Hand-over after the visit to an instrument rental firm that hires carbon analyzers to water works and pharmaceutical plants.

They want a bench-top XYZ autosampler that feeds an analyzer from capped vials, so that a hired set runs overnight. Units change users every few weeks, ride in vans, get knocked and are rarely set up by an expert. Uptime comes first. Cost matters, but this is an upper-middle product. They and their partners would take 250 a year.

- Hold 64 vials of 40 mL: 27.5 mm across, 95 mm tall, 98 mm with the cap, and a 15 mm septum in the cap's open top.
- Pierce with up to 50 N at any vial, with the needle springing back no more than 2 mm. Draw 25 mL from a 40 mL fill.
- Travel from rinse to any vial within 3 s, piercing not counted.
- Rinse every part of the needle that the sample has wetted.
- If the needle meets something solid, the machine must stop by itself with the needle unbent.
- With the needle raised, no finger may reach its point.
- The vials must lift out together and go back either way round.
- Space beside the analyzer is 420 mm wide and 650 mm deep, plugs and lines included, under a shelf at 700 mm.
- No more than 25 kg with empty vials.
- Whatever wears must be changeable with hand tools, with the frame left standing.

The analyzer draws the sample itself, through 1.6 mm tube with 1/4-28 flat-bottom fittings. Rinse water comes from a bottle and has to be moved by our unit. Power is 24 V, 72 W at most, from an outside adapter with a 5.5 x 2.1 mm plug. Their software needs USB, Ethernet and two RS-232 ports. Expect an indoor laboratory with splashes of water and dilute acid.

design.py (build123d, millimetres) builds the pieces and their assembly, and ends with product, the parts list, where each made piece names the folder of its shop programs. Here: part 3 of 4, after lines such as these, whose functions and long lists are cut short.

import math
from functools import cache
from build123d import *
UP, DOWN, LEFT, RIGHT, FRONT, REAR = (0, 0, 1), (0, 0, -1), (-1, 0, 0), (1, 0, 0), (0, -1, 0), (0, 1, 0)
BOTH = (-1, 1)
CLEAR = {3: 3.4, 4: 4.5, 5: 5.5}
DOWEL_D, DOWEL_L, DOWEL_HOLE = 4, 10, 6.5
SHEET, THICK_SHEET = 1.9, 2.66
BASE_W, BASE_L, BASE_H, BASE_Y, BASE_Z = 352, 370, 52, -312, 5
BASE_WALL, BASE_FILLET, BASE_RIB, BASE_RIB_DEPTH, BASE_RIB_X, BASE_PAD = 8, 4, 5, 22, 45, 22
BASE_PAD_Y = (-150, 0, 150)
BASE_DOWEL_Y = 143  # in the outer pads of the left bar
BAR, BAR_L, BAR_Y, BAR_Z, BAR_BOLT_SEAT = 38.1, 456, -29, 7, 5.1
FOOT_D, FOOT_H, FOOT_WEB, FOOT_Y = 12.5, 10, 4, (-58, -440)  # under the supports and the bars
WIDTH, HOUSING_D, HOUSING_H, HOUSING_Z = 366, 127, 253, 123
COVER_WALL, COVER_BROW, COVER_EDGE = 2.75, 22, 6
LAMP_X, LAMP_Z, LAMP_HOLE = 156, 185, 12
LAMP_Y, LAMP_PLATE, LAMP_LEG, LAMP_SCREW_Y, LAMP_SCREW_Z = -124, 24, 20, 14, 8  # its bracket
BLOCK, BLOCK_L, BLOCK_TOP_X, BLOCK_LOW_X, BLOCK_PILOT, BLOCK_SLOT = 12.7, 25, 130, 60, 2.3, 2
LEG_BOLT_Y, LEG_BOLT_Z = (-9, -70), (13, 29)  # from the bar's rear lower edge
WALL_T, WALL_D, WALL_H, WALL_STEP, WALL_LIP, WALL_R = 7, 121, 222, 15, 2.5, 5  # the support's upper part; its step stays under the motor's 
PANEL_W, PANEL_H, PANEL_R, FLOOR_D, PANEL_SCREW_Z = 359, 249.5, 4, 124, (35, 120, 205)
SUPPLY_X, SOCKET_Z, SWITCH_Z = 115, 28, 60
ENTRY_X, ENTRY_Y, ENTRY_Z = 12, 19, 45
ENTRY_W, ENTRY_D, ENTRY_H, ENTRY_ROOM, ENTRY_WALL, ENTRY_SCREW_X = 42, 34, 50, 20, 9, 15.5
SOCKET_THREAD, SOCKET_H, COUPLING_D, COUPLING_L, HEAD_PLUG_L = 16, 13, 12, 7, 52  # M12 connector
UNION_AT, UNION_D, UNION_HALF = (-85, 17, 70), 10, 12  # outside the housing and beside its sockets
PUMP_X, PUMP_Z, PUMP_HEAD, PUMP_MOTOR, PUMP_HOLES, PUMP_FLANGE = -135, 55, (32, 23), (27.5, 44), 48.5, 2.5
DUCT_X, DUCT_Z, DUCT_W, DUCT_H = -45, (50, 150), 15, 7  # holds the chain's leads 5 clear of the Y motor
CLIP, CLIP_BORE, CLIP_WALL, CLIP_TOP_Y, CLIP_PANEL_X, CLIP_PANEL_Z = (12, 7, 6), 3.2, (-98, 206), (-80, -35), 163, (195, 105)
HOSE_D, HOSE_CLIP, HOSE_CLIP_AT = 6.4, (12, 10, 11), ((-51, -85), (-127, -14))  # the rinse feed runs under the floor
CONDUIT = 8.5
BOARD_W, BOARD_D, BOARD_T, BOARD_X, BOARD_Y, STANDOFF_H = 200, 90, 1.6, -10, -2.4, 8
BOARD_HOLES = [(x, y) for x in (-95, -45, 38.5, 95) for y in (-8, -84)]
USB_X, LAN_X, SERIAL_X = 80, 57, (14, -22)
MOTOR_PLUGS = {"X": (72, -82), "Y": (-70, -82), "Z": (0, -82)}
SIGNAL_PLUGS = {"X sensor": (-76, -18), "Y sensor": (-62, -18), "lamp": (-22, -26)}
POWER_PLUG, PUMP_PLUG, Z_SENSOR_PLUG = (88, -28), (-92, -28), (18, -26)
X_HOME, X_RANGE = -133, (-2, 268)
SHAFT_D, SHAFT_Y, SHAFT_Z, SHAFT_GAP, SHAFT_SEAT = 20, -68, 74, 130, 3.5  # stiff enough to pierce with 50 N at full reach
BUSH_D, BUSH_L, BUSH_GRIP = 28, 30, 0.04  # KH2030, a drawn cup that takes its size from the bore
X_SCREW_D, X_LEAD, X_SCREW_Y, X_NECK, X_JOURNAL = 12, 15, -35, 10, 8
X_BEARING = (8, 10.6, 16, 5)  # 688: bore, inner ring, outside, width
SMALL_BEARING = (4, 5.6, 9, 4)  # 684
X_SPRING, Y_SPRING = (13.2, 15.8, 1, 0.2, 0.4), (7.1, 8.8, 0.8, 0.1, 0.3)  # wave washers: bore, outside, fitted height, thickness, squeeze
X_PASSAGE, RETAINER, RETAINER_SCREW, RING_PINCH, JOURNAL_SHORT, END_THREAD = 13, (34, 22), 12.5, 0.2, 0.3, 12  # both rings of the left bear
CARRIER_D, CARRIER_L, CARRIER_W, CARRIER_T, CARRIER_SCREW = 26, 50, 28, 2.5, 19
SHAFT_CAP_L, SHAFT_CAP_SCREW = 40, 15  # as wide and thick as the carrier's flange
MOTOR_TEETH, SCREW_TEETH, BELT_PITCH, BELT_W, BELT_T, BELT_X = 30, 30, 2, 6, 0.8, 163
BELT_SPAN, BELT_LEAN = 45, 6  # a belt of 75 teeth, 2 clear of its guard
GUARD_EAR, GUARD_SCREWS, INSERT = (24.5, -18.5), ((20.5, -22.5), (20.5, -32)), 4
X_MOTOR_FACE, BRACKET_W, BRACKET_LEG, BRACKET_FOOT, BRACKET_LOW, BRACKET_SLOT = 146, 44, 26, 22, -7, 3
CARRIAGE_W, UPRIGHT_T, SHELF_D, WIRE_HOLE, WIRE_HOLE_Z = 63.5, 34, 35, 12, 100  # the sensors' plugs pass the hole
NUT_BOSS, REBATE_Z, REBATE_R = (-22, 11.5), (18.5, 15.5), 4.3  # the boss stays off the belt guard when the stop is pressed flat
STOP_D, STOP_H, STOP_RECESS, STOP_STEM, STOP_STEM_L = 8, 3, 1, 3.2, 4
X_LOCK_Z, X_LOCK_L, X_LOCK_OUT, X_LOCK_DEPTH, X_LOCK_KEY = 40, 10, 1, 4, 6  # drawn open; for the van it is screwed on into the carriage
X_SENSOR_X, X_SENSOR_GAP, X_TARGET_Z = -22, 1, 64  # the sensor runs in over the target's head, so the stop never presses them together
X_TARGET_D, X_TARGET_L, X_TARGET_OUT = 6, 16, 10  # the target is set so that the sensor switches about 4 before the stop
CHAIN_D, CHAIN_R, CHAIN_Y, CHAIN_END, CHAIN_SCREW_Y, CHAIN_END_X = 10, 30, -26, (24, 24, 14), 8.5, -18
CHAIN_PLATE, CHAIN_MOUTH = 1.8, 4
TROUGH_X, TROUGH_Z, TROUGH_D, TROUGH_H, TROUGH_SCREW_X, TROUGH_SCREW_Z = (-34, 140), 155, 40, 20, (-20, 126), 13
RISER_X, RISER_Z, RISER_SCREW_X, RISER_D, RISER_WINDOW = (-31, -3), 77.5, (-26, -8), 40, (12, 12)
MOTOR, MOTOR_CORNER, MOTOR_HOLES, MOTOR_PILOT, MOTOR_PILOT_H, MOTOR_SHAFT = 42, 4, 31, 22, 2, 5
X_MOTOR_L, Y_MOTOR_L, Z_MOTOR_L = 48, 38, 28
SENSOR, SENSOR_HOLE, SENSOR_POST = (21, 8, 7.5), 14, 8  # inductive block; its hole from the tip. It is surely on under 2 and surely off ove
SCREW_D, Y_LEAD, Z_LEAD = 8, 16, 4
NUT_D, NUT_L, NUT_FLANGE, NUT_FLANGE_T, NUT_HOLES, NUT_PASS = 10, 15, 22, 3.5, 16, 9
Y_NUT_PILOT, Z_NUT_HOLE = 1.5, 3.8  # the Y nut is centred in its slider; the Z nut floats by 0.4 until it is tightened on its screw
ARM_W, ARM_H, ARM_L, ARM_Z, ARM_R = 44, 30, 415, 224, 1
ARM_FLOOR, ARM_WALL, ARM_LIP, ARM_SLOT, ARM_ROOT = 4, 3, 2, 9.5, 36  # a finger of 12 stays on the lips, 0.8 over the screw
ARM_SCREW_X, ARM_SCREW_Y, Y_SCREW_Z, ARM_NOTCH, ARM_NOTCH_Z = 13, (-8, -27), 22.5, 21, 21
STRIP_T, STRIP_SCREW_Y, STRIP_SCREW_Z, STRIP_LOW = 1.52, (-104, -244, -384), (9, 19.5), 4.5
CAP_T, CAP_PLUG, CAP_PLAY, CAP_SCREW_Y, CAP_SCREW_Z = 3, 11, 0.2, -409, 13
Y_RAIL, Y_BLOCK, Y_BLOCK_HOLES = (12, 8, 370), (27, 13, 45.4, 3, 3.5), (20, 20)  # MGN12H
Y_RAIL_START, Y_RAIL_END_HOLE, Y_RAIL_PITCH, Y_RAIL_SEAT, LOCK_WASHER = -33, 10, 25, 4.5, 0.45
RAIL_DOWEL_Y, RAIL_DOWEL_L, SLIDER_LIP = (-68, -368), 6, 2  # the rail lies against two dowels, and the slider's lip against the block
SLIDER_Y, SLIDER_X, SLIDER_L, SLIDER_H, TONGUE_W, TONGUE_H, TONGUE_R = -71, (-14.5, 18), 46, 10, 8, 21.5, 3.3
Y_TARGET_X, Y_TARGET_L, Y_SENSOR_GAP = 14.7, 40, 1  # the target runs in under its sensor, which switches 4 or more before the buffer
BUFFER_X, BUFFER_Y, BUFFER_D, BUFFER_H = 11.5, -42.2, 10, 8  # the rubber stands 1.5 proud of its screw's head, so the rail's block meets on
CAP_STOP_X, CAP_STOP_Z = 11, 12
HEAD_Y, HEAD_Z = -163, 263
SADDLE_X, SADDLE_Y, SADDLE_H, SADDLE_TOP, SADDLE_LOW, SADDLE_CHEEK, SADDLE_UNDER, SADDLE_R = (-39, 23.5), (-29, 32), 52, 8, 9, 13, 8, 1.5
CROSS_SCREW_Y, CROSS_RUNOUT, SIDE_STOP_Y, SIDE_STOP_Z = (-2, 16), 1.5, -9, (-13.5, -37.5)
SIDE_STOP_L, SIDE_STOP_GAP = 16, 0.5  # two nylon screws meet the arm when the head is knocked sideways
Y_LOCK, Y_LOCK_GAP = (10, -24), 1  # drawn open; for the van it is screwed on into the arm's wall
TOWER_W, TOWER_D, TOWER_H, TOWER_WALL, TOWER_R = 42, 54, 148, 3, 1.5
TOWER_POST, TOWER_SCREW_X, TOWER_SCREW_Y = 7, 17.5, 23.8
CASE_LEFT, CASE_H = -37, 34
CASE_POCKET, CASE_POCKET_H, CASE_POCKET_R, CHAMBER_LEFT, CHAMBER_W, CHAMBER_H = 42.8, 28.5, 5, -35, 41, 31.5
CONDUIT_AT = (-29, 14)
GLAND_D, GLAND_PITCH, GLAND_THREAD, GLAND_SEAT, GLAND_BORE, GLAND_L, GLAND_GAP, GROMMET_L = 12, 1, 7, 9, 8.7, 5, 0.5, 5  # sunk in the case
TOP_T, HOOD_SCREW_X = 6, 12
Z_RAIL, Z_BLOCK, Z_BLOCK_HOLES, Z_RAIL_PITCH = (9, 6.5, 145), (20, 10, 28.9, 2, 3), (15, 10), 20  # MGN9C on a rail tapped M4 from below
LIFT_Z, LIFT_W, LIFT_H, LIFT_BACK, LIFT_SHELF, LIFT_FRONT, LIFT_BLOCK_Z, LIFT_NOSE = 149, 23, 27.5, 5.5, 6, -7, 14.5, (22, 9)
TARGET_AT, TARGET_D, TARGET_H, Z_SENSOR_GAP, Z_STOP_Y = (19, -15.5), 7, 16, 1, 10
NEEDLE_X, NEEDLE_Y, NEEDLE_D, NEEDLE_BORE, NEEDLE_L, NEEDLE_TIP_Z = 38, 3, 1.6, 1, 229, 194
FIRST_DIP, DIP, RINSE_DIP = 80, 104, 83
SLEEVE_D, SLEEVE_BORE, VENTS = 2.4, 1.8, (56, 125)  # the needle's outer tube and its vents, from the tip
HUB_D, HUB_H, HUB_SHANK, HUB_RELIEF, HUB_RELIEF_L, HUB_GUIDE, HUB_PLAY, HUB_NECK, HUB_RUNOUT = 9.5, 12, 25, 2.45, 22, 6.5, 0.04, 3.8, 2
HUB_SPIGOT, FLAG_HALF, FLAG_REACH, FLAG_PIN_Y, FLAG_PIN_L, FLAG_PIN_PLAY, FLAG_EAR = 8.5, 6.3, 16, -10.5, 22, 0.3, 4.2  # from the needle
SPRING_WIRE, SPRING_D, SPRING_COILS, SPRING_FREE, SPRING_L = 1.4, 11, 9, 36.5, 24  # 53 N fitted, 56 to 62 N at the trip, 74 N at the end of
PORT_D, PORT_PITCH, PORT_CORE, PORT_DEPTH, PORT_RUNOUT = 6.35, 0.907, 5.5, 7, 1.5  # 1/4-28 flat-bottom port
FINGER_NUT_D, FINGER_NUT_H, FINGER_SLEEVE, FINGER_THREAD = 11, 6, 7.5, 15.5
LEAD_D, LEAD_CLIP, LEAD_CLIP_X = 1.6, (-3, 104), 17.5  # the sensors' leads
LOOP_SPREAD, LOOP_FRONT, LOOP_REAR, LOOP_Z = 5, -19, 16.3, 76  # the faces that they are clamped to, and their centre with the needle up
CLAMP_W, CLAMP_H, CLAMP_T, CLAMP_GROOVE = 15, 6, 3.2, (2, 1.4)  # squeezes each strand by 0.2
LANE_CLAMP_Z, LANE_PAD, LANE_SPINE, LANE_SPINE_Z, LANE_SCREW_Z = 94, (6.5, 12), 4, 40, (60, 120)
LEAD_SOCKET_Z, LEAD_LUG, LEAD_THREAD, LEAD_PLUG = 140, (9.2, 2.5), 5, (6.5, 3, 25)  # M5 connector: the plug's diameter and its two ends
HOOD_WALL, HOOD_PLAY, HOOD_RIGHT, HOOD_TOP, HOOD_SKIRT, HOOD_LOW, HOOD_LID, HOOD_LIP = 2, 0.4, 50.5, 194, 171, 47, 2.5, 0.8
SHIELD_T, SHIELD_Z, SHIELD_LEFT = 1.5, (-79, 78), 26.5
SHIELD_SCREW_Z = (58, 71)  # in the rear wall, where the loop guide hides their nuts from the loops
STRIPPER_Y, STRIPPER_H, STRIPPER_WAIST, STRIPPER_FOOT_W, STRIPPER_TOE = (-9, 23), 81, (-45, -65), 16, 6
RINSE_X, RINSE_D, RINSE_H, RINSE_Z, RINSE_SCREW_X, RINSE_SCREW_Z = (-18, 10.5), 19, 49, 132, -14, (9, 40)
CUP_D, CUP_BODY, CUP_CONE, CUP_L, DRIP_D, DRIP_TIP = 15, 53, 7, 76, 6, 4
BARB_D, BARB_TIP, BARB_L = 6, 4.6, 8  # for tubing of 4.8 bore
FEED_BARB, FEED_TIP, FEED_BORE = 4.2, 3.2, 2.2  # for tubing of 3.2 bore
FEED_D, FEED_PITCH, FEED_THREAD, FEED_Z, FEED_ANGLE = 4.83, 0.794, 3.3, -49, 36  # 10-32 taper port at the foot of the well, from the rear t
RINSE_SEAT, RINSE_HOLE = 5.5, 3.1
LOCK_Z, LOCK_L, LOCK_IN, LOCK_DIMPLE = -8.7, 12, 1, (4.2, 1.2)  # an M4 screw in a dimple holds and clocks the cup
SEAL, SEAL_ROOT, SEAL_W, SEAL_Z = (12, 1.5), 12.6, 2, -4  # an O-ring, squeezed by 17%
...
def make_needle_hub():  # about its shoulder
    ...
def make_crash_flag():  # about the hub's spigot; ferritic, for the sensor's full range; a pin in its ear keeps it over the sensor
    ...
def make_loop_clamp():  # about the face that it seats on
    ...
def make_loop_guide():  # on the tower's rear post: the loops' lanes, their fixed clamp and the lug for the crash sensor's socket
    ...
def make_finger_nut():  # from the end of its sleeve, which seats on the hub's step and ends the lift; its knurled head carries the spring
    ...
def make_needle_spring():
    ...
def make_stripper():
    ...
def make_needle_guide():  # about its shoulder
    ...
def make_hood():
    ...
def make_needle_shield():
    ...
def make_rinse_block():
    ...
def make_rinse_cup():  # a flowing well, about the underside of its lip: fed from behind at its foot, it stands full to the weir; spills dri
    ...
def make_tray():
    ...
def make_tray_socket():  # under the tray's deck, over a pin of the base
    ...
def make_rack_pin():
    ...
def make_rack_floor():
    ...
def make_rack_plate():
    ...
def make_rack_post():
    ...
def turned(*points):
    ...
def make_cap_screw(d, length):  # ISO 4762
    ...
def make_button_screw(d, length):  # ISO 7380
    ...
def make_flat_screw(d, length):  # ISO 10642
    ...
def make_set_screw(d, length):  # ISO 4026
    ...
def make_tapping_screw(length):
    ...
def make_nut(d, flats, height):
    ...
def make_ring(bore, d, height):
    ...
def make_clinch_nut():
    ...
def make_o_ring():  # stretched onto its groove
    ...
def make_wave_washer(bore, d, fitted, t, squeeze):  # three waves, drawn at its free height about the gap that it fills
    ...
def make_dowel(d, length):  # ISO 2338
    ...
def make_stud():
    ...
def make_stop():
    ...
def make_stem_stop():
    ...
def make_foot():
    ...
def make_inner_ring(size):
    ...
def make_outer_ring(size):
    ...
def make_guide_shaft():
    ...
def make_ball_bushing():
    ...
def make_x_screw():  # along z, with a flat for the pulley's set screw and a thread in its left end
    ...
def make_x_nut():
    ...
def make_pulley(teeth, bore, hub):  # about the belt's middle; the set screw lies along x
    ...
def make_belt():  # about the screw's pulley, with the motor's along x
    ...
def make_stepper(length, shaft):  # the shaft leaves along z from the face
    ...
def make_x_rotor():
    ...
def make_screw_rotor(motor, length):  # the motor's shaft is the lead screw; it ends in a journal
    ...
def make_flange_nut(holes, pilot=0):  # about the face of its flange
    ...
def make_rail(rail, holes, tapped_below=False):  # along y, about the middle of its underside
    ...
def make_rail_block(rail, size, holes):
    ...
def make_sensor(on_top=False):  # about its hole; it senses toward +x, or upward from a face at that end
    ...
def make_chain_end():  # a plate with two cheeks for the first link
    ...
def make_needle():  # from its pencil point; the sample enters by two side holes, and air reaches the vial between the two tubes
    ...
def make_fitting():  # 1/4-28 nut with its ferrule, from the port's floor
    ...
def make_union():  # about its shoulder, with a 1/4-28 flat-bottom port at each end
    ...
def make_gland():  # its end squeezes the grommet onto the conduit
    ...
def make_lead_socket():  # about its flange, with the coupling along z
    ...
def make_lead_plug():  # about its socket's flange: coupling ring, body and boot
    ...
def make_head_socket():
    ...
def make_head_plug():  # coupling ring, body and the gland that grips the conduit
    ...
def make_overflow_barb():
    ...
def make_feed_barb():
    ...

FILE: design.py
def make_rinse_pump():  # about its flange, with the head along z and both barbs along y
    (head, height), (motor, length) = PUMP_HEAD, PUMP_MOTOR
    with BuildPart() as pump:
        revolve(half_section((0, -length), (motor, -length), (motor, 0), (head, 0), (head, height - 2), (head - 4, height), (0, height)), Axis.Z)
        with BuildSketch():
            SlotCenterToCenter(PUMP_HOLES, 10)
        extrude(amount=PUMP_FLANGE)
        with Locations(*[(s * PUMP_HOLES / 2, 0, PUMP_FLANGE) for s in BOTH]):
            hole(CLEAR[3], PUMP_FLANGE)
        with Locations(*at(REAR, *[(s * head / 4, head, height / 2) for s in BOTH])):
            add(turned((0, -head), (FEED_BARB, -head), (FEED_BARB, -BARB_L), (FEED_TIP, 0), (FEED_BORE, 0), (FEED_BORE, -head / 2), (0, -head / 2)))
    return pump.part


def make_cable_duct():  # along y, about the middle of its sticky side
    with BuildPart() as duct:
        with BuildSketch(along(0)):
            rect(-DUCT_W / 2, DUCT_W / 2, 0, DUCT_H, 0.5)
            rect(1 - DUCT_W / 2, DUCT_W / 2 - 1, 1, DUCT_H - 1, mode=Mode.SUBTRACT)
        extrude(amount=(DUCT_Z[1] - DUCT_Z[0]) / 2, both=True)
    return duct.part


def make_clip(size, bore):  # along x, about the middle of its sticky side
    length, width, height = size
    with BuildPart() as clip:
        with BuildSketch(across(0)):
            rect(-width / 2, width / 2, 0, height, 0.5)
            with Locations((0, height / 2)):
                Circle(bore / 2, mode=Mode.SUBTRACT)
                rect(-0.2 * bore, 0.2 * bore, 0, height, mode=Mode.SUBTRACT)
        extrude(amount=length / 2, both=True)
    return clip.part


def make_lamp():  # its tall bezel reaches through the cover
    return turned((0, -16), (6, -16), (6, -12), (8, -12), (8, 0), (11, 0), (11, 4), (9, 5.2), (6.5, 5.2), (6, 6), (3.5, 7), (0, 7.3))


def make_supply_socket():
    return turned((0, -13), (6.5, -13), (6.5, -8), (8, -8), (8, 0), (10, 0), (10, 2), (5.6, 2), (5.6, -7), (2, -7), (2, 0.5), (0, 0.5))


def make_switch():
    with BuildPart() as switch:
        for z, height, size in ((0, 2, (21, 15)), (-11, 11, (19, 12.7)), (-17, 6, (7.8, 4.8)), (-SHEET - 2, 2, (20, 6))):
            with BuildSketch(level(z)):
                Rectangle(*size)
            extrude(amount=height)
        with BuildSketch(along(0)):
            Polygon((-8, 2), (8, 2), (8, 5), (0, 3.2), (-8, 3), align=None)
        extrude(amount=5, both=True)
    return switch.part


def make_port(width, height, length, mouth):  # USB-B or RJ45, about the board's top rear edge
    with BuildPart() as port:
        with BuildSketch(along(2.5)):
            rect(-width / 2, width / 2, 0, height)
        extrude(amount=length)
        with BuildSketch(along(2.5)):
            with Locations((0, height / 2)):
                Rectangle(*mouth)
        extrude(amount=9, mode=Mode.SUBTRACT)
    return port.part


def make_serial_port():  # DE-9 with its two screw posts
    with BuildPart() as port:
        with BuildSketch(along(0)):
            rect(-15.4, 15.4, 0, 12.5)
        extrude(amount=12.3)
        with BuildSketch(along(6.2)) as shell:
            with Locations((0, 6.25)):
                Trapezoid(17, 8, 80, rotation=180)
                fillet(shell.vertices(), 2.3)
            with Locations(*[(s * 12.5, 6.25) for s in BOTH]):
                RegularPolygon(2.4, 6, major_radius=False)
                Circle(1.3, mode=Mode.SUBTRACT)
            with Locations(*[((k - 4) * 1.385, 6.25 + (1.42 if k % 2 == 0 else -1.42)) for k in range(9)]):
                Circle(0.55, mode=Mode.SUBTRACT)
        extrude(amount=6.2)
    return port.part


def make_header(ways):  # JST XH, keyed
    with BuildPart() as header:
        with BuildSketch():
            Rectangle(2.5 * ways + 2.4, 5.75)
        extrude(amount=7)
        with BuildSketch(level(2)):
            Rectangle(2.5 * ways + 0.8, 4.2)
            rect(-1, 1, 0, 3)
        extrude(amount=5, mode=Mode.SUBTRACT)
    return header.part


def make_plug(ways):
    with BuildPart() as plug:
        with BuildSketch(level(2)):
            Rectangle(2.5 * ways + 0.8, 4.24)
            rect(-0.9, 0.9, 0, 2.8)
        extrude(amount=7.8)
    return plug.part


def make_vial():
    neck, inside = VIAL_H - VIAL_NECK_H, VIAL_D - 2 * VIAL_WALL
    return turned((0, 0), (VIAL_D - 2, 0), (VIAL_D, 1), (VIAL_D, neck - 5), (VIAL_NECK - 2, neck - 1.5), (VIAL_NECK - 2, neck), (VIAL_NECK, neck), (VIAL_NECK, VIAL_H),
                  (VIAL_MOUTH, VIAL_H), (VIAL_MOUTH, neck - 2), (inside, neck - 6), (inside, VIAL_WALL), (0, VIAL_WALL))


def make_vial_cap():  # open top with a bonded septum, drawn as pierced and without its 24-400 thread
    top = VIAL_CAP_TOP
    return turned((VIAL_NECK, -VIAL_NECK_H), (VIAL_CAP_D, -VIAL_NECK_H), (VIAL_CAP_D, top - 1), (VIAL_CAP_D - 2, top), (SEPTUM_D, top), (SEPTUM_D, top - 1.5),
                  (SLEEVE_D + 0.2, top - 1.5), (SLEEVE_D + 0.2, 0), (VIAL_NECK, 0))


# ---- Where the pieces stand: every axis at home ----

BASE = Pos(0, BASE_Y, BASE_Z)
BARS = {s: Pos(s * BAR_X, BAR_Y, BAR_Z) for s in BOTH}
HOUSING = Pos(0, 0, HOUSING_Z)
BOARD = HOUSING * Pos(BOARD_X, BOARD_Y, STANDOFF_H)
PARTS = BOARD * Pos(0, 0, BOARD_T)
ENTRY = HOUSING * Pos(ENTRY_X, 0, ENTRY_Z)
TROUGH = HOUSING * Pos(0, 0, TROUGH_Z)
UNION = HOUSING * Pos(*UNION_AT)
X_SCREW = HOUSING * Pos(0, SHAFT_Y + X_SCREW_Y, SHAFT_Z)
X_MOTOR = HOUSING * Pos(X_MOTOR_FACE, X_MOTOR_Y, X_MOTOR_Z)
CARRIAGE = HOUSING * Pos(X_HOME, SHAFT_Y, SHAFT_Z)
ARM = Pos(X_HOME, ARM_Y, ARM_Z)
ARM_END = ARM * Pos(0, -ARM_L, 0)
Y_MOTOR = ARM * Pos(0, UPRIGHT_T, Y_SCREW_Z)
SLIDER = ARM * Pos(0, SLIDER_Y, SLIDER_Z)
HEAD = Pos(X_HOME, HEAD_Y, HEAD_Z)
LIFT = HEAD * Pos(0, 0, LIFT_Z)
NEEDLE = HEAD * Pos(NEEDLE_X, NEEDLE_Y, 0)
HUB = NEEDLE * Pos(0, 0, LIFT_Z + LIFT_SHELF)
RINSE = Pos(X_HOME + NEEDLE_X, HEAD_Y + NEEDLE_Y, RINSE_Z)
RACK = Pos(TRAY_X, RACK_Y, BASE_TOP + TRAY_H + TRAY_PLAY)
PINS = [Pos(TRAY_X + s * PIN_X, PIN_Y, BASE_TOP) for s in BOTH]

if __name__ == "__main__":
    cap_screw, button_screw, flat_screw, set_screw, tapping_screw = map(cache, (make_cap_screw, make_button_screw, make_flat_screw, make_set_screw, make_tapping_screw))
    bar, foot, cover_block, shaft, bushing, stop = make_base_bar(), make_foot(), make_cover_block(), make_guide_shaft(), make_ball_bushing(), make_stop()
    sensor, chain_end, clinch_nut, serial_port, clip = make_sensor(), make_chain_end(), make_clinch_nut(), make_serial_port(), make_clip(CLIP, CLIP_BORE)
    rack_plate, post, vial, vial_cap, stud = make_rack_plate(), make_rack_post(), make_vial(), make_vial_cap(), make_stud()
    nut, slotted_washer, standoff, insert = make_nut(3, 5.5, 2.4), make_ring(4.3, 9, 0.8), make_ring(3, 4.2, STANDOFF_H), turned((3, 0), (INSERT, 0), (INSERT, -INSERT), (3, -INSERT))
    tray_pin, dowel, rail_dowel = make_dowel(PIN_D, PIN_L), make_dowel(DOWEL_D, DOWEL_L), make_dowel(DOWEL_D, RAIL_DOWEL_L)
    tray_socket, rack_pin, header, plug = make_tray_socket(), make_rack_pin(), cache(make_header), cache(make_plug)
    lock_washer, sensor_post, fitting = make_ring(3.2, 5.5, LOCK_WASHER), make_ring(3.2, 7, SENSOR_POST), make_fitting()
    loop_clamp, hose_clip, side_stop = make_loop_clamp(), make_clip(HOSE_CLIP, HOSE_D), make_set_screw(5, SIDE_STOP_L)
    x_inner, x_outer = make_inner_ring(X_BEARING), make_outer_ring(X_BEARING)
    rear_face, bracket_foot = UPRIGHT_T / 2, WALL_X - X_MOTOR_FACE - THICK_SHEET
    x_sensor = (X_SENSOR_X, -rear_face - SENSOR_POST, X_SENSOR_Z)
    y_sensor = (Y_TARGET_X, -rear_face - SENSOR_POST, Y_SENSOR_Z)

    z_tail, wire_x = (Z_SENSOR_AT[0] + SENSOR_HOLE - SENSOR[0], Z_SENSOR_AT[1]), sum(RISER_X) / 2
    sensors = {"X": at(FRONT, x_sensor, x=DOWN, on=CARRIAGE)[0], "Y": at(FRONT, y_sensor, x=DOWN, on=CARRIAGE)[0],
               "Z": at(DOWN, (*Z_SENSOR_AT, TOWER_TOP - SENSOR_POST), on=HEAD)[0], "crash": at(UP, (*CRASH_AT, LIFT_SHELF), x=CRASH_WAY, on=LIFT)[0]}
    fixed_end = TROUGH * Pos(CHAIN_END_X, CHAIN_Y, 0)
    moving_end = at(DOWN, (CHAIN_END_X, CHAIN_Y - SHAFT_Y, RISER_TOP), on=CARRIAGE)[0]
    screw_pulley, motor_pulley = at(RIGHT, (BELT_X, 0, 0), x=FRONT, on=X_SCREW)[0], at(RIGHT, (BELT_X - X_MOTOR_FACE, 0, 0), x=FRONT, on=X_MOTOR)[0]
    belt_way = (0, math.sin(math.radians(BELT_LEAN)), -math.cos(math.radians(BELT_LEAN)))
    x_bearings = at(LEFT, (RING_PINCH - WALL_X, 0, 0), on=X_SCREW) + at(RIGHT, (WALL_X, 0, 0), on=X_SCREW)
    x_target = at(RIGHT, (-WALL_X, SHAFT_Y + X_TARGET_Y, SHAFT_Z + X_TARGET_Z), on=HOUSING)[0]
    shaft_cap = make_shaft_cap()
    shaft_caps = at(RIGHT, (WALL_X, SHAFT_Y, SHAFT_Z), x=UP, on=HOUSING) + at(RIGHT, (WALL_X, SHAFT_Y, SHAFT_Z + SHAFT_GAP), on=HOUSING)
    y_bearing, z_bearing = at(FRONT, (0, CAP_PLUG, Y_SCREW_Z), on=ARM_END)[0], HEAD * Pos(0, 0, TOWER_TOP - 0.5)  # the Z bearing floats 0.5 off its seat's floor
    y_nut, z_nut = at(REAR, (0, SLIDER_L / 2, Y_SCREW_Z - SLIDER_Z), on=SLIDER)[0], LIFT * Pos(0, 0, LIFT_SHELF)
    collar = at(LEFT, (NUT_BOSS[0], X_SCREW_Y, 0), on=CARRIAGE)[0]
    rail_middle = Y_RAIL_START - Y_RAIL[2] / 2
    y_screw_l, z_screw_l = UPRIGHT_T + ARM_L - CAP_PLUG, TOWER_TOP - 0.5 - CASE_POCKET_H
    top_blocks = at(REAR, *[(s * BLOCK_TOP_X, -SHEET, BLOCK_TOP_Z) for s in BOTH], on=HOUSING)
    low_blocks = at(DOWN, *[(s * BLOCK_LOW_X, COVER_INSIDE + BLOCK / 2, SHEET) for s in BOTH], on=HOUSING)
    rinse_blocks = at(FRONT, *[(RINSE_SCREW_X, RINSE_BACK + COVER_WALL, z) for z in RINSE_SCREW_Z], on=RINSE)
    cup, overflow = RINSE * Pos(0, 0, GUTTER_Z), at(RIGHT, (RINSE_X[1], OVERFLOW_Y, OVERFLOW_Z), on=RINSE)[0]
    lamp_seat = HOUSING * Pos(LAMP_X, LAMP_Y, LAMP_Z)
    lamp, supply = at(FRONT, (0, 0, 0), on=lamp_seat)[0], at(REAR, (SUPPLY_X, 0, SOCKET_Z), on=HOUSING)[0]
    head_plug = ENTRY * Pos(0, ENTRY_Y, ENTRY_H + SOCKET_H)
    clips = (at(LEFT, (WALL_X, *CLIP_WALL), x=UP, on=HOUSING) + at(UP, *[(WALL_X + WALL_T / 2, y, WALL_H) for y in CLIP_TOP_Y], x=REAR, on=HOUSING)
             + at(FRONT, *[(CLIP_PANEL_X, -SHEET, z) for z in CLIP_PANEL_Z], x=DOWN, on=HOUSING) + at(REAR, (LEAD_CLIP[0], -Z_RAIL_Y, LEAD_CLIP[1]), x=DOWN, on=HEAD)
             + at(DOWN, (LEAD_CLIP_X, 0, TOWER_TOP), x=FRONT, on=HEAD))
    hose_clips = at(DOWN, *[(x, y, 0) for x, y in HOSE_CLIP_AT], x=REAR, on=HOUSING)
    feed = at(FEED_WAY, FEED_WAY * CUP_D / 2 + Vector(0, 0, FEED_Z), x=UP, on=cup)[0]
    y_target = y_nut * Pos(Y_TARGET_X, 0, 0)
    loop_clamps = at(FRONT, (NEEDLE_X, LOOP_FRONT, LIFT_Z + LIFT_SHELF / 2), (NEEDLE_X, LOOP_REAR, LANE_CLAMP_Z), on=HEAD)
    lead_socket = at(DOWN, (LOOP_X[0], LOOP_Y[1], LEAD_SOCKET_Z), on=HEAD)[0]
    hood_rear = TOWER_D / 2 + HOOD_PLAY

    assembly = Compound(children=[
        BASE * make_base(),  # Base-1
        *[BARS[s] * bar for s in BOTH],  # Base bar
        *[p * cap_screw(5, 40) for s in BOTH for p in at(DOWN, *[(0, BASE_Y + y - BAR_Y, BAR_BOLT_SEAT) for y in BASE_PAD_Y], on=BARS[s])],  # Bar screw
        *[Pos(x, y, FOOT_H) * foot for x, y in FEET],  # Foot
        *[p * button_screw(4, 10) for p in at(DOWN, *[(x, y, FOOT_H - FOOT_WEB) for x, y in FEET])],  # Foot screw
        *[p * Pos(0, 0, -BASE_WALL) * tray_pin for p in PINS],  # Tray pin
        *[Pos(-BAR_X, BASE_Y + s * BASE_DOWEL_Y, BAR_TOP - DOWEL_L / 2) * dowel for s in BOTH],  # Base dowel
        HOUSING * Pos(-LEG_X, 0, 0) * make_left_support(),  # Left support-1
        HOUSING * Pos(LEG_X, 0, 0) * make_right_support(),  # Right support-1
        *[p * cap_screw(5, 45) for s in BOTH for p in at((-s, 0, 0), *[(-s * BAR / 2, y, z) for y in LEG_BOLT_Y for z in LEG_BOLT_Z], on=BARS[s])],  # Support screw
        *[p * dowel for s in BOTH for p in at((s, 0, 0), *[(s * (BAR - DOWEL_L) / 2, y, LEG_DOWEL_Z) for y in LEG_BOLT_Y], on=BARS[s])],  # Support dowel

        *[p * shaft for p in at(RIGHT, *[(0, SHAFT_Y, SHAFT_Z + z) for z in (0, SHAFT_GAP)], on=HOUSING)],  # Guide shaft
        *[p * flat_screw(4, 12) for s in BOTH for p in at((s, 0, 0), *[(s * LEG_X, SHAFT_Y, SHAFT_Z + z) for z in (0, SHAFT_GAP)], on=HOUSING)],  # Shaft screw
        *[p * shaft_cap for p in shaft_caps],  # Shaft cap
        *[p * Pos(s * SHAFT_CAP_SCREW, 0, WALL_T) * flat_screw(3, 6) for p in shaft_caps for s in BOTH],  # Shaft cap screw
        at(LEFT, (X_LOCK_OUT - WALL_X - X_LOCK_L, SHAFT_Y, SHAFT_Z + X_LOCK_Z), on=HOUSING)[0] * set_screw(5, X_LOCK_L),  # X lock screw-1
        *[at((s, 0, 0), (s * (WALL_X + STOP_RECESS), SHAFT_Y, SHAFT_Z + SHAFT_GAP / 2), on=HOUSING)[0] * stop for s in BOTH],  # X stop
        x_target * Pos(0, 0, X_TARGET_OUT) * cap_screw(X_TARGET_D, X_TARGET_L),  # X target-1
        x_target * make_nut(X_TARGET_D, 10, 3),  # X target nut-1
        x_bearings[1] * make_bearing_carrier(),  # Bearing carrier-1
        *[x_bearings[1] * Pos(0, s * CARRIER_SCREW, WALL_T) * flat_screw(3, 6) for s in BOTH],  # Carrier screw
        *[p * x_outer for p in x_bearings],  # X bearing outer
        *[p * x_inner for p in x_bearings],  # X bearing inner
        at(RIGHT, (0, 0, 0), x=FRONT, on=X_SCREW)[0] * make_x_screw(),  # X screw-1
        x_bearings[1] * Pos(0, 0, X_BEARING[3]) * make_wave_washer(*X_SPRING),  # X wave washer-1
        x_bearings[0] * Pos(0, 0, -THICK_SHEET) * make_bearing_retainer(),  # Bearing retainer-1
        *[p * flat_screw(3, 10) for p in at(LEFT, *[(-LEG_X, 0, s * RETAINER_SCREW) for s in BOTH], on=X_SCREW)],  # Retainer screw
        x_bearings[0] * Pos(0, 0, X_BEARING[3]) * button_screw(5, 10),  # Journal screw-1
        screw_pulley * make_pulley(SCREW_TEETH, X_NECK, 18),  # Screw pulley-1
        at(RIGHT, (X_NECK / 2 + 3.5, 0, -8), on=screw_pulley)[0] * set_screw(3, 4),  # Screw pulley set screw-1
        X_MOTOR * make_motor_bracket(),  # Motor bracket-1
        *[p * slotted_washer for p in at(LEFT, *[(bracket_foot, y, z) for y, z in BRACKET_SCREWS], on=X_MOTOR)],  # Bracket washer
        *[p * cap_screw(4, 10) for p in at(LEFT, *[(bracket_foot - 0.8, y, z) for y, z in BRACKET_SCREWS], on=X_MOTOR)],  # Bracket screw
        at(RIGHT, (0, 0, 0), on=X_MOTOR)[0] * make_stepper(X_MOTOR_L, MOTOR_SHAFT),  # X motor-1
        at(RIGHT, (0, 0, 0), x=FRONT, on=X_MOTOR)[0] * make_x_rotor(),  # X motor shaft-1
        *[p * button_screw(3, 6) for p in at(RIGHT, *[(THICK_SHEET, y, z) for y, z in MOTOR_SCREWS], on=X_MOTOR)],  # X motor screw
        motor_pulley * make_pulley(MOTOR_TEETH, MOTOR_SHAFT, 16),  # Motor pulley-1
        at(RIGHT, (MOTOR_SHAFT / 2 + 4.5, 0, -8), on=motor_pulley)[0] * set_screw(3, 5),  # Motor pulley set screw-1
        at(RIGHT, (BELT_X, 0, 0), x=belt_way, on=X_SCREW)[0] * make_belt(),  # Belt-1
        X_SCREW * Pos(WALL_X, 0, 0) * make_belt_guard(),  # Belt guard-1
        *[p * insert for p in at(RIGHT, *[(WALL_X, y, z) for y, z in GUARD_SCREWS], on=X_SCREW)],  # Guard insert
        *[p * flat_screw(3, 12) for p in at(RIGHT, *[(LEG_X, y, z) for y, z in GUARD_SCREWS], on=X_SCREW)],  # Guard screw

        CARRIAGE * make_x_carriage(),  # X carriage-1
        *[p * bushing for s in BOTH for p in at((s, 0, 0), *[(s * (CARRIAGE_W / 2 - BUSH_L), 0, z) for z in (0, SHAFT_GAP)], on=CARRIAGE)],  # Ball bushing
        at(RIGHT, (NUT_BOSS[0], X_SCREW_Y, 0), on=CARRIAGE)[0] * make_x_nut(),  # X nut-1
        collar * make_nut_collar(),  # Nut collar-1
        *[collar * Pos(u, v, SHEET) * cap_screw(3, 8) for u, v in COLLAR_SCREWS],  # Collar screw
        sensors["X"] * sensor,  # X sensor-1
        sensors["Y"] * sensor,  # Y sensor-1
        sensors["X"] * Pos(0, 0, SENSOR[2]) * cap_screw(3, 20),  # X sensor screw-1
        sensors["Y"] * Pos(0, 0, SENSOR[2]) * cap_screw(3, 20),  # Y sensor screw-1
        at(FRONT, (0, 0, 0), on=Y_MOTOR)[0] * make_stepper(Y_MOTOR_L, SCREW_D),  # Y motor-1
        at(FRONT, (0, 0, 0), on=Y_MOTOR)[0] * make_screw_rotor(Y_MOTOR_L, y_screw_l),  # Y screw-1
        *[p * cap_screw(3, 8) for p in at(FRONT, *[(x, -4, z) for x, z in MOTOR_DIAGONAL], on=Y_MOTOR)],  # Y motor screw
        CARRIAGE * Pos(0, rear_face, 0) * make_chain_shelf(),  # Chain shelf-1
        *[p * cap_screw(3, 8) for p in at(REAR, *[(x, rear_face + SHEET, RISER_Z) for x in RISER_SCREW_X], on=CARRIAGE)],  # Shelf screw
        *[p * chain_end for p in (fixed_end, moving_end)],  # Chain end
        *[p * Pos(0, s * CHAIN_SCREW_Y, CHAIN_PLATE) * button_screw(3, 6) for p in (fixed_end, moving_end) for s in BOTH],  # Chain screw
        *[q * clinch_nut for p in (fixed_end, moving_end) for q in at(DOWN, *[(0, s * CHAIN_SCREW_Y, -SHEET) for s in BOTH], on=p)],  # Chain nut

        HOUSING * make_chassis(),  # Chassis-1
        *[p * button_screw(3, 8) for p in at(REAR, *[(s * (LEG_X - WALL_T / 2), 0, z) for s in BOTH for z in PANEL_SCREW_Z], on=HOUSING)],  # Panel screw
        TROUGH * make_chain_trough(),  # Chain trough-1
        *[p * button_screw(3, 6) for p in at(REAR, *[(x, 0, TROUGH_SCREW_Z) for x in TROUGH_SCREW_X], on=TROUGH)],  # Trough screw
        *[p * clinch_nut for p in at(FRONT, *[(x, -2 * SHEET, TROUGH_SCREW_Z) for x in TROUGH_SCREW_X], on=TROUGH)],  # Trough nut
        *[BOARD * Pos(x, y, -STANDOFF_H) * standoff for x, y in BOARD_HOLES],  # Standoff
        BOARD * make_main_board(),  # Main board-1
        *[PARTS * Pos(x, y, 0) * button_screw(3, 6) for x, y in BOARD_HOLES],  # Board screw
        PARTS * Pos(USB_X, 0, 0) * make_port(12, 11, 16.3, (8.5, 7.8)),  # USB socket-1
        PARTS * Pos(LAN_X, 0, 0) * make_port(16, 13.5, 21.3, (11.8, 8.4)),  # Ethernet socket-1
        *[PARTS * Pos(x, 0, 0) * serial_port for x in SERIAL_X],  # Serial socket
        *[PARTS * Pos(x, y, 0) * header(4) for x, y in MOTOR_PLUGS.values()],  # Header
        *[PARTS * Pos(x, y, 0) * plug(4) for x, y in MOTOR_PLUGS.values()],  # Plug
        *[PARTS * Pos(x, y, 0) * header(3) for x, y in SIGNAL_PLUGS.values()],  # Signal header
        *[PARTS * Pos(x, y, 0) * plug(3) for x, y in SIGNAL_PLUGS.values()],  # Signal plug
        PARTS * Pos(*Z_SENSOR_PLUG, 0) * header(5),  # Z sensor header-1
        PARTS * Pos(*Z_SENSOR_PLUG, 0) * plug(5),  # Z sensor plug-1
        *[PARTS * Pos(x, y, 0) * header(2) for x, y in (POWER_PLUG, PUMP_PLUG)],  # Power header
        *[PARTS * Pos(x, y, 0) * plug(2) for x, y in (POWER_PLUG, PUMP_PLUG)],  # Power plug
        supply * make_supply_socket(),  # Supply socket-1
        supply * Pos(0, 0, -SHEET - 4) * make_nut(8, 13, 4),  # Socket nut-1
        at(REAR, (SUPPLY_X, 0, SWITCH_Z), on=HOUSING)[0] * make_switch(),  # Power switch-1
        ENTRY * make_conduit_block(),  # Conduit block-1
        *[p * button_screw(4, 12) for p in at(FRONT, *[(s * ENTRY_SCREW_X, -SHEET, ENTRY_H / 2) for s in BOTH], on=ENTRY)],  # Conduit block screw
        ENTRY * Pos(0, ENTRY_Y, ENTRY_H) * make_head_socket(),  # Head socket-1
        head_plug * make_head_plug(),  # Head plug-1
        UNION * Pos(0, -UNION_AT[1], 0) * make_union_bracket(),  # Union bracket-1
        *[p * button_screw(3, 6) for p in at(REAR, *[(x, SHEET, z) for x, z in UNION_SCREWS], on=HOUSING)],  # Union screw
        UNION * make_union(),  # Sample union-1
        UNION * Pos(0, 0, -SHEET - 5) * make_nut(UNION_D, 16, 5),  # Union nut-1
        UNION * Pos(0, 0, UNION_HALF - PORT_DEPTH) * fitting,  # Line fitting-1
        at(REAR, (PUMP_X, 0, PUMP_Z), on=HOUSING)[0] * make_rinse_pump(),  # Rinse pump-1
        *[p * button_screw(3, 8) for p in at(REAR, *[(x, PUMP_FLANGE, z) for x, z in PUMP_SCREWS], on=HOUSING)],  # Pump screw
        *[p * clinch_nut for p in at(FRONT, *[(x, -SHEET, z) for x, z in PUMP_SCREWS + UNION_SCREWS], on=HOUSING)],  # Chassis nut
        at(FRONT, (DUCT_X, -SHEET, sum(DUCT_Z) / 2), on=HOUSING)[0] * make_cable_duct(),  # Cable duct-1
        *[p * clip for p in clips],  # Cable clip
        *[p * hose_clip for p in hose_clips],  # Hose clip
        lamp_seat * make_lamp_bracket(),  # Lamp bracket-1
        *[p * cap_screw(3, 8) for p in at(LEFT, *[(WALL_X - LAMP_X - SHEET, LAMP_SCREW_Y, s * LAMP_SCREW_Z) for s in BOTH], on=lamp_seat)],  # Lamp screw
        lamp * make_lamp(),  # Lamp-1
        lamp * Pos(0, 0, -SHEET - 4) * make_nut(8, 13, 4),  # Lamp nut-1

        HOUSING * make_cover(),  # Cover-1
        *[p * cover_block for p in top_blocks + low_blocks + rinse_blocks],  # Cover block
        *[p * Pos(0, 0, SHEET) * tapping_screw(9.5) for p in top_blocks + low_blocks],  # Cover screw
        RINSE * make_rinse_block(),  # Rinse block-1
        *[p * Pos(0, 0, COVER_WALL + RINSE_D - RINSE_SEAT) * tapping_screw(25) for p in rinse_blocks],  # Rinse screw
        cup * make_rinse_cup(),  # Rinse cup-1
        cup * Pos(0, 0, SEAL_Z) * make_o_ring(),  # Cup seal-1
        overflow * make_overflow_barb(),  # Overflow barb-1
        at(REAR, (0, LOCK_SEAT, LOCK_Z), on=cup)[0] * cap_screw(4, LOCK_L),  # Cup screw-1
        feed * make_feed_barb(),  # Feed barb-1

        ARM * make_arm(),  # Arm-1
        *[ARM * Pos(s * ARM_SCREW_X, y, ARM_FLOOR) * cap_screw(4, 10) for s in BOTH for y in ARM_SCREW_Y],  # Arm screw
        *[ARM * Pos(s * ARM_SCREW_X, ARM_DOWEL_Y, ARM_FLOOR - DOWEL_L) * dowel for s in BOTH],  # Arm dowel
        *[ARM * Pos(RAIL_DOWEL_X, y, 0) * rail_dowel for y in RAIL_DOWEL_Y],  # Rail dowel
        ARM * Pos(0, rail_middle, ARM_FLOOR) * make_rail(Y_RAIL, [y - rail_middle for y in Y_RAIL_HOLES]),  # Y rail-1
        *[ARM * Pos(0, y, ARM_FLOOR + Y_RAIL[1] - Y_RAIL_SEAT) * lock_washer for y in Y_RAIL_HOLES[::2]],  # Y rail washer
        *[ARM * Pos(0, y, ARM_FLOOR + Y_RAIL[1] - Y_RAIL_SEAT + LOCK_WASHER) * cap_screw(3, 8) for y in Y_RAIL_HOLES[::2]],  # Y rail screw
        ARM * Pos(-BUFFER_X, BUFFER_Y, ARM_FLOOR) * make_ring(4.1, BUFFER_D, BUFFER_H),  # Y buffer-1
        ARM * Pos(-BUFFER_X, BUFFER_Y, ARM_FLOOR + BUFFER_H) * cap_screw(4, 12),  # Buffer screw-1
        ARM * make_arm_strip(),  # Arm strip-1
        *[p * flat_screw(3, 6) for p in at(LEFT, *[(-ARM_W / 2, y, z) for y in STRIP_SCREW_Y for z in STRIP_SCREW_Z], on=ARM)],  # Strip screw
        *[p * clinch_nut for p in at(RIGHT, *[(ARM_WALL + STRIP_T - ARM_W / 2, y, z) for y in STRIP_SCREW_Y for z in STRIP_SCREW_Z], on=ARM)],  # Strip nut
        ARM_END * make_end_cap(),  # End cap-1
        at(LEFT, (-ARM_W / 2, CAP_SCREW_Y, CAP_SCREW_Z), on=ARM)[0] * flat_screw(3, 12),  # End cap screw-1
        at(FRONT, (CAP_STOP_X, CAP_PLUG, CAP_STOP_Z), on=ARM_END)[0] * make_stem_stop(),  # Y stop-1
        y_bearing * make_outer_ring(SMALL_BEARING),  # Y bearing outer-1
        y_bearing * make_inner_ring(SMALL_BEARING),  # Y bearing inner-1
        y_bearing * Pos(0, 0, SMALL_BEARING[3]) * make_wave_washer(*Y_SPRING),  # Y wave washer-1

        ARM * Pos(0, SLIDER_Y, ARM_FLOOR) * make_rail_block(Y_RAIL, Y_BLOCK, Y_BLOCK_HOLES),  # Y block-1
        SLIDER * make_y_slider(),  # Y slider-1
        *[SLIDER * Pos(i * Y_BLOCK_HOLES[0] / 2, j * Y_BLOCK_HOLES[1] / 2, SLIDER_H - 3) * cap_screw(3, 10) for i in BOTH for j in BOTH],  # Y block screw
        y_nut * make_flange_nut(CLEAR[3], Y_NUT_PILOT),  # Y nut-1
        *[y_nut * Pos(s * NUT_HOLES / 2, 0, NUT_FLANGE_T) * cap_screw(3, 8) for s in BOTH],  # Y nut screw
        y_target * make_ring(3.2, TARGET_D, Y_TARGET_L),  # Y target-1
        y_target * Pos(0, 0, Y_TARGET_L) * cap_screw(3, 45),  # Y target screw-1
        HEAD * make_y_carriage(),  # Y carriage-1
        at(FRONT, (0, SADDLE_Y[0], -SADDLE_TOP / 2), on=HEAD)[0] * button_screw(3, 20),  # Draw screw-1
        *[p * cap_screw(3, 30) for p in at(RIGHT, *[(SADDLE_X[1] + THICK_SHEET, y, -SADDLE_TOP / 2) for y in CROSS_SCREW_Y], on=HEAD)],  # Cross screw
        *[p * side_stop for p in at(LEFT, *[(-ARM_W / 2 - SIDE_STOP_GAP - SIDE_STOP_L, SIDE_STOP_Y, z) for z in SIDE_STOP_Z], on=HEAD)],  # Side stop
        at(LEFT, (-ARM_W / 2 - Y_LOCK_GAP - SIDE_STOP_L, *Y_LOCK), on=HEAD)[0] * set_screw(5, SIDE_STOP_L),  # Y lock screw-1
        HEAD * make_motor_case(),  # Motor case-1
        HEAD * Pos(*CONDUIT_AT, CASE_H - GLAND_SEAT) * make_ring(CONDUIT, GLAND_D - GLAND_PITCH, GROMMET_L),  # Grommet-1
        HEAD * Pos(*CONDUIT_AT, CASE_H + GLAND_GAP) * make_gland(),  # Gland-1
        HEAD * Pos(0, 0, CASE_POCKET_H) * make_stepper(Z_MOTOR_L, SCREW_D),  # Z motor-1
        HEAD * Pos(0, 0, CASE_POCKET_H) * make_screw_rotor(Z_MOTOR_L, z_screw_l),  # Z screw-1
        *[HEAD * Pos(x, y, CASE_H) * flat_screw(3, 10) for x, y in MOTOR_DIAGONAL],  # Z motor screw
        HEAD * Pos(0, 0, CASE_H) * make_tower(),  # Tower-1
        *[p * cap_screw(3, 45) for p in at(DOWN, *[(x, y, 3.2 - SADDLE_TOP) for x, y in TOWER_SCREWS], on=HEAD)],  # Tower screw
        at(FRONT, (0, Z_RAIL_Y, CASE_H + TOWER_H / 2), on=HEAD)[0] * make_rail(Z_RAIL, Z_RAIL_HOLES, True),  # Z rail-1
        *[p * flat_screw(4, 8) for p in at(REAR, *[(0, TOWER_D / 2, CASE_H + TOWER_H / 2 + z) for z in Z_RAIL_HOLES[::2]], on=HEAD)],  # Z rail screw
        HEAD * Pos(0, 0, TOWER_TOP) * make_top_plate(),  # Top plate-1
        *[HEAD * Pos(x, y, TOWER_TOP + TOP_T) * cap_screw(3, 12) for x, y in TOWER_SCREWS],  # Top plate screw
        z_bearing * make_outer_ring(SMALL_BEARING),  # Z bearing outer-1
        z_bearing * make_inner_ring(SMALL_BEARING),  # Z bearing inner-1
        *[at(way, (0, Z_STOP_Y, z), on=HEAD)[0] * stop for way, z in ((UP, TOWER_TOP), (DOWN, CASE_H))],  # Z stop
        sensors["Z"] * sensor,  # Z sensor-1
        *[sensors[k] * Pos(0, 0, -SENSOR_POST) * sensor_post for k in "ZXY"],  # Sensor post
        sensors["Z"] * Pos(0, 0, SENSOR[2]) * cap_screw(3, 20),  # Tower sensor screw-1
        HEAD * make_loop_guide(),  # Loop guide-1
        *[p * button_screw(3, 10) for p in at(RIGHT, *[(SADDLE_X[1] + LANE_SPINE, TOWER_SCREW_Y, z) for z in LANE_SCREW_Z], on=HEAD)],  # Loop guide screw
        loop_clamps[1] * insert,  # Loop insert-1
        *[p * loop_clamp for p in loop_clamps],  # Loop clamp

        *[p * Pos(0, 0, CLAMP_T) * button_screw(3, 8) for p in loop_clamps],  # Loop clamp screw
        lead_socket * make_lead_socket(),  # Lead socket-1
        lead_socket * Pos(0, 0, -LEAD_LUG[1] - 2.5) * make_nut(LEAD_THREAD, 8, 2.5),  # Lead socket nut-1
        lead_socket * make_lead_plug(),  # Lead plug-1
        HEAD * make_stripper(),  # Stripper-1
        NEEDLE * Pos(0, 0, -STRIPPER_H) * make_needle_guide(),  # Needle guide-1
        NEEDLE * Pos(0, 0, THICK_SHEET - STRIPPER_H) * make_nut(5, 8, 2.5),  # Guide nut-1
        HEAD * make_hood(),  # Hood-1
        *[HEAD * Pos(s * HOOD_SCREW_X, 0, HOOD_TOP) * flat_screw(3, 12) for s in BOTH],  # Hood screw
        HEAD * make_needle_shield(),  # Needle shield-1
        *[p * button_screw(3, 6) for p in at(REAR, *[(NEEDLE_X, hood_rear + HOOD_WALL, z) for z in SHIELD_SCREW_Z], on=HEAD)],  # Shield screw
        *[p * nut for p in at(FRONT, *[(NEEDLE_X, hood_rear - SHIELD_T, z) for z in SHIELD_SCREW_Z], on=HEAD)],  # Shield nut

        at(FRONT, (0, Z_RAIL_Y, LIFT_BLOCK_Z), on=LIFT)[0] * make_rail_block(Z_RAIL, Z_BLOCK, Z_BLOCK_HOLES),  # Z block-1
        LIFT * make_z_slider(),  # Z slider-1
        *[p * button_screw(3, 8) for p in at(FRONT, *[(i * Z_BLOCK_HOLES[0] / 2, LIFT_Y - LIFT_BACK, LIFT_BLOCK_Z + j * Z_BLOCK_HOLES[1] / 2) for i in BOTH for j in BOTH], on=LIFT)],  # Z block screw
        z_nut * make_flange_nut(Z_NUT_HOLE),  # Z nut-1
        *[z_nut * Pos(s * NUT_HOLES / 2, 0, NUT_FLANGE_T) * cap_screw(3, 8) for s in BOTH],  # Z nut screw
        LIFT * Pos(*TARGET_AT, LIFT_SHELF) * make_ring(3.2, TARGET_D, TARGET_H),  # Z target-1
        LIFT * Pos(*TARGET_AT, LIFT_SHELF + TARGET_H) * cap_screw(3, 20),  # Z target screw-1
        sensors["crash"] * make_sensor(on_top=True),  # Crash sensor-1
        sensors["crash"] * Pos(0, 0, SENSOR[2]) * cap_screw(3, 12),  # Carriage sensor screw-1
        HUB * Pos(0, FLAG_PIN_Y, -LIFT_SHELF) * make_dowel(DOWEL_D, FLAG_PIN_L),  # Flag pin-1
        HUB * make_needle_hub(),  # Needle hub-1
        HUB * Pos(0, 0, FLAG_Z) * make_crash_flag(),  # Crash flag-1
        NEEDLE * Pos(0, 0, NEEDLE_TIP_Z - HEAD_Z) * make_needle(),  # Needle-1
        HUB * Pos(0, 0, -LIFT_SHELF - SPRING_L) * make_needle_spring(),  # Needle spring-1
        at(DOWN, (0, 0, -HUB_STEP), on=HUB)[0] * make_finger_nut(),  # Finger nut-1
        HUB * Pos(0, 0, HUB_H - PORT_DEPTH) * fitting,  # Needle fitting-1

        Pos(TRAY_X, TRAY_Y, BASE_TOP) * make_tray(),  # Tray-1
        *[p * Pos(0, 0, TRAY_H - TRAY_WALL) * tray_socket for p in PINS],  # Tray socket
        *[p * Pos(0, 0, TRAY_H + TRAY_PLAY) * rack_pin for p in PINS],  # Rack pin
        *[at(DOWN, (0, 0, TRAY_H - TRAY_WALL - TRAY_SOCKET_WEB), on=p)[0] * cap_screw(3, 12) for p in PINS],  # Tray screw
        RACK * make_rack_floor(),  # Rack floor-1
        *[RACK * Pos(0, 0, k * RACK_STEP) * rack_plate for k in (1, 2)],  # Rack plate
        *[RACK * Pos(x, y, THICK_SHEET + k * RACK_STEP) * post for k in (0, 1) for x, y in POSTS],  # Rack post
        *[p * flat_screw(3, 8) for p in at(DOWN, *[(x, y, 0) for x, y in POSTS], on=RACK)],  # Rack floor screw
        *[RACK * Pos(x, y, RACK_STEP + THICK_SHEET / 2 + 8) * stud for x, y in POSTS],  # Rack stud
        *[RACK * Pos(x, y, 2 * RACK_STEP + THICK_SHEET) * button_screw(3, 8) for x, y in POSTS],  # Rack top screw
        *[RACK * Pos(x, y, THICK_SHEET) * vial for x, y in VIALS],  # Vial
        *[RACK * Pos(x, y, THICK_SHEET + VIAL_H) * vial_cap for x, y in VIALS],  # Vial cap
    ])

    def made(folder, material, finish):
        return {"folder": folder, "material": material, "finish": finish}

    def unit(name, material, finish, grams, *threads):
        return {"bought": name, "material": material, "finish": finish, "grams": grams, **({"threads": list(threads)} if threads else {})}

    def thread(d, pitch, start, end, male=False):
        return {"male": male, "d": d, "pitch": pitch, "from": list(start), "to": list(end)}

    def standard(name, *pieces, **more):
        return {piece: {"bought": name, **more} for piece in pieces}

    def some(name, *numbers):
        return [f"{name}-{k}" for k in numbers]

    def every(name, count):
        return some(name, *range(1, count + 1))

    def one(*names):
        return [f"{name}-1" for name in names]

    def put(copies, way=None, travel=30):
        return {"put": one(copies) if isinstance(copies, str) else copies, **({"from": list(way), "travel": travel} if way else {})}

    def group(name, *steps):
        return {"group": name, "steps": list(steps)}

    def point(frame, x=0, y=0, z=0):
        return [round(v, 2) for v in (frame * Pos(x, y, z)).position]

    def way(body, frame, *stations):
        """Points of a cable on one body, each (x, y, z) or (x, y, z, direction)."""
        return [[body, point(frame, *s[:3]), *map(list, s[3:])] for s in stations]

    def cable(d, finish, *ways):
        return {"d": d, "finish": finish, "through": [p for w in ways for p in w]}

    def chain(body, heading, shift=0):
        return way(body, fixed_end if body == "frame" else moving_end, (CHAIN_MOUTH, shift, CHAIN_END[2] / 2, heading))

    def into(plug_at, shift=0):
        return way("frame", PARTS, (plug_at[0] + shift, plug_at[1], 9.8, DOWN))

    def clipped(number, heading, body="frame"):
        return way(body, clips[number], *[(s * CLIP[0] / 2, 0, CLIP[2] / 2, heading) for s in BOTH])

    def hose_clipped(number):
        return way("frame", hose_clips[number], *[(s * HOSE_CLIP[0] / 2, 0, HOSE_CLIP[2] / 2, REAR) for s in BOTH])

    def down_the_duct(in_chain, in_duct):
        return chain("frame", LEFT, in_chain) + way("frame", fixed_end, (-12, in_chain, CHAIN_END[2] / 2, LEFT)) + way(
            "frame", HOUSING, *[(DUCT_X + in_duct, -SHEET - DUCT_H / 2, z, DOWN) for z in reversed(DUCT_Z)])

    def loop(shift=0):
        """The conduit's free loop from the hood's eye to the rear, or a line that is tied beside it."""
        beside = Pos(-shift, shift, 0)
        return way("head", HEAD * beside, (-30, 28, 279, (0.2, 0.2, 1))) + way("frame", ENTRY * beside, (7, 37, 370, (0.25, 0.25, -1)), (21, 48, 255, (-0.1, -0.15, -1)))

    def rolling(x):
        """From the slider's clamp, round the loop and up its lane through the fixed clamp."""
        return (way("needle", LIFT, *[(x, LOOP_Y[0], z, DOWN) for z in (LIFT_SHELF, 0)])
                + way("head", HEAD, (x, LOOP_Y[0], LOOP_Z, DOWN), (x, LOOP_Y[0] + LOOP_R, LOOP_Z - LOOP_R, REAR), *[(x, LOOP_Y[1], z, UP) for z in (LOOP_Z, LANE_CLAMP_Z + CLAMP_H / 2)]))

    def sample(column, row, seconds):
        return [{"move": visit(column, row), "seconds": seconds}, {"move": {"Z": FIRST_DIP}, "seconds": 0.8}, {"move": {"Z": DIP}, "seconds": 0.8, "steady": True}, {"move": {"Z": 0}, "seconds": 0.8}]

    def visit(column, row):
        x, y = VIALS[row * ROWS + column]
        return {"X": TRAY_X + x - X_HOME - NEEDLE_X, "Y": HEAD_Y + NEEDLE_Y - RACK_Y - y}

    ALUMINIUM, BLACK, WHITE = "aluminium 6061-T6", "black paint", "white paint"
    ANODISED = "#1d1c22 anodised"
    motor_threads = [thread(3, 0.5, (x, y, 0), (x, y, -5.5)) for x, y in MOTOR_SCREWS]
    x_stepper = "stepper motor NEMA 17 x 48, 0.55 N m, 24 V 1.5 A"
    y_stepper = "lead screw stepper motor NEMA 17 x 38, 0.4 N m, 24 V 1.2 A, Tr8x16"
    z_stepper = "lead screw stepper motor NEMA 17 x 28, 0.2 N m, 24 V 1 A, Tr8x4"
    x_screw_set, y_guide, z_guide = "lead screw 12 x 15 with polymer nut", "linear guide MGN12H x 370", "linear guide MGN9C x 145, rail tapped from below"
    proximity = unit("inductive proximity sensor 8 x 7.5 x 21, range 2.5, 24 V NPN", "PBT-GF30", "dark grey plastic", 5)
    peek_nut = unit("flangeless PEEK fitting 1/4-28 for 1.6 tube", "PPSU", "#c9b48c plastic", 0.6, thread(PORT_D, PORT_PITCH, (0, 0, 3), (0, 0, 8), True))
    port_thread = PORT_DEPTH - PORT_RUNOUT
    vial_count, shaft_end = ROWS * ROWS, WALL_X + SHAFT_SEAT
    headers = every("Header", 3) + every("Signal header", 3) + one("Z sensor header") + every("Power header", 2)
    plugs = every("Plug", 3) + every("Signal plug", 3) + one("Z sensor plug") + every("Power plug", 2)

    def block_threads(size, holes):
        return [thread(3, 0.5, (i * holes[0] / 2, j * holes[1] / 2, size[1]), (i * holes[0] / 2, j * holes[1] / 2, size[1] - size[4])) for i in BOTH for j in BOTH]

    product = {
        "name": "Septum-piercing XYZ autosampler, 64 x 40 mL",
        "yearly": 250,
        "pieces": {
            "Base": made("base", "aluminium A356", "#26252e paint"),
            "Base bar": made("base_bar", ALUMINIUM, ANODISED),
            "Left support": made("left_support", ALUMINIUM, ANODISED),
            "Right support": made("right_support", ALUMINIUM, ANODISED),
            "Chassis": made("chassis", "steel DC01", BLACK),
            "Chain trough": made("chain_trough", "steel DC01", "zinc steel"),
            "Conduit block": made("conduit_block", "acetal (POM)", "black plastic"),
            "Union bracket": made("union_bracket", "stainless steel 304", "stainless steel"),
            "Lamp bracket": made("lamp_bracket", "steel DC01", "zinc steel"),
            "Main board": made("main_board", "FR4", "green plastic"),
            "Cover": made("cover", "ABS", "#434b5e paint"),
            "Cover block": made("cover_block", "ABS", "grey plastic"),
            "Bearing carrier": made("bearing_carrier", ALUMINIUM, ANODISED),
            "Shaft cap": made("shaft_cap", ALUMINIUM, ANODISED),
            "Bearing retainer": made("bearing_retainer", "steel DC01", "zinc steel"),
            "Belt guard": made("belt_guard", "PA12", "black plastic"),
            "Motor bracket": made("motor_bracket", "steel DC01", "zinc steel"),
            "X carriage": made("x_carriage", ALUMINIUM, ANODISED),
            "Nut collar": made("nut_collar", "stainless steel 304", "stainless steel"),
            "Chain shelf": made("chain_shelf", "steel DC01", "zinc steel"),
            "Arm": made("arm", "aluminium 6063-T6", WHITE),
            "Arm strip": made("arm_strip", "steel DC01", "blackened steel"),
            "End cap": made("end_cap", "acetal (POM)", "white plastic"),
            "Y slider": made("y_slider", ALUMINIUM, ANODISED),
            "Y carriage": made("y_carriage", ALUMINIUM, WHITE),
            "Motor case": made("motor_case", ALUMINIUM, ANODISED),
            "Tower": made("tower", "aluminium 6063-T6", ANODISED),
            "Top plate": made("top_plate", ALUMINIUM, ANODISED),
            "Z slider": made("z_slider", ALUMINIUM, ANODISED),
            "Needle hub": {**made("needle_hub", "stainless steel 316", "stainless steel"),
                           "threads": [thread(5, 0.8, (0, 0, -HUB_STEP - HUB_RUNOUT), (0, 0, -HUB_SHANK), True), thread(PORT_D, PORT_PITCH, (0, 0, HUB_H), (0, 0, HUB_H - PORT_DEPTH + PORT_RUNOUT))]},
            "Crash flag": made("crash_flag", "stainless steel 430", "stainless steel"),
            "Loop guide": made("loop_guide", "PA12", "white plastic"),
            "Loop clamp": made("loop_clamp", "acetal (POM)", "white plastic"),
            "Finger nut": {**made("finger_nut", "acetal (POM)", "black plastic"), "threads": [thread(5, 0.8, (0, 0, 0), (0, 0, FINGER_THREAD))]},
            "Needle spring": made("needle_spring", "stainless steel 304", "stainless steel"),
            "Stripper": made("stripper", "stainless steel 304", "stainless steel"),
            "Needle guide": made("needle_guide", "acetal (POM)", "black plastic"),
            "Hood": made("hood", "PA12", "white plastic"),
            "Needle shield": made("needle_shield", "PC", "clear"),
            "Rinse block": made("rinse_block", "HDPE", "white plastic"),
            "Rinse cup": made("rinse_cup", "PP", "#e4e2e8 plastic"),
            "Tray": made("tray", "ABS", "white plastic"),
            "Tray socket": made("tray_socket", "acetal (POM)", "white plastic"),
            "Rack pin": made("rack_pin", "stainless steel 304", "stainless steel"),
            "Rack floor": made("rack_floor", "aluminium 5052-H32", WHITE),
            "Rack plate": made("rack_plate", "aluminium 5052-H32", ANODISED),
            "Rack post": made("rack_post", ALUMINIUM, ANODISED),

            "Foot": unit("rubber foot 12.5 x 10 with steel washer", "rubber", "black rubber", 1.5),
            "Guide shaft": unit("hardened ground shaft 20 h6 x 345, ends tapped M4", "hardened shaft steel", "chrome", 845,
                                *[thread(4, 0.7, (0, 0, s * shaft_end), (0, 0, s * (shaft_end - 12))) for s in BOTH]),
            "Ball bushing": unit("linear ball bushing KH2030 20 x 28 x 30, sealed", "bearing steel 100Cr6", "steel", 33),
            "X screw": unit(x_screw_set, "stainless steel 304", "stainless steel", 270, thread(5, 0.8, (0, 0, X_END), (0, 0, X_END + END_THREAD))),
            "X nut": unit(x_screw_set, "acetal (POM)", "#d8cfa8 plastic", 6),
            "X wave washer": {**unit("wave washer 13.2 x 15.8 x 0.2 for bearing 688, 11 N", "spring steel", "blackened steel", 0.1), "flexible": True},
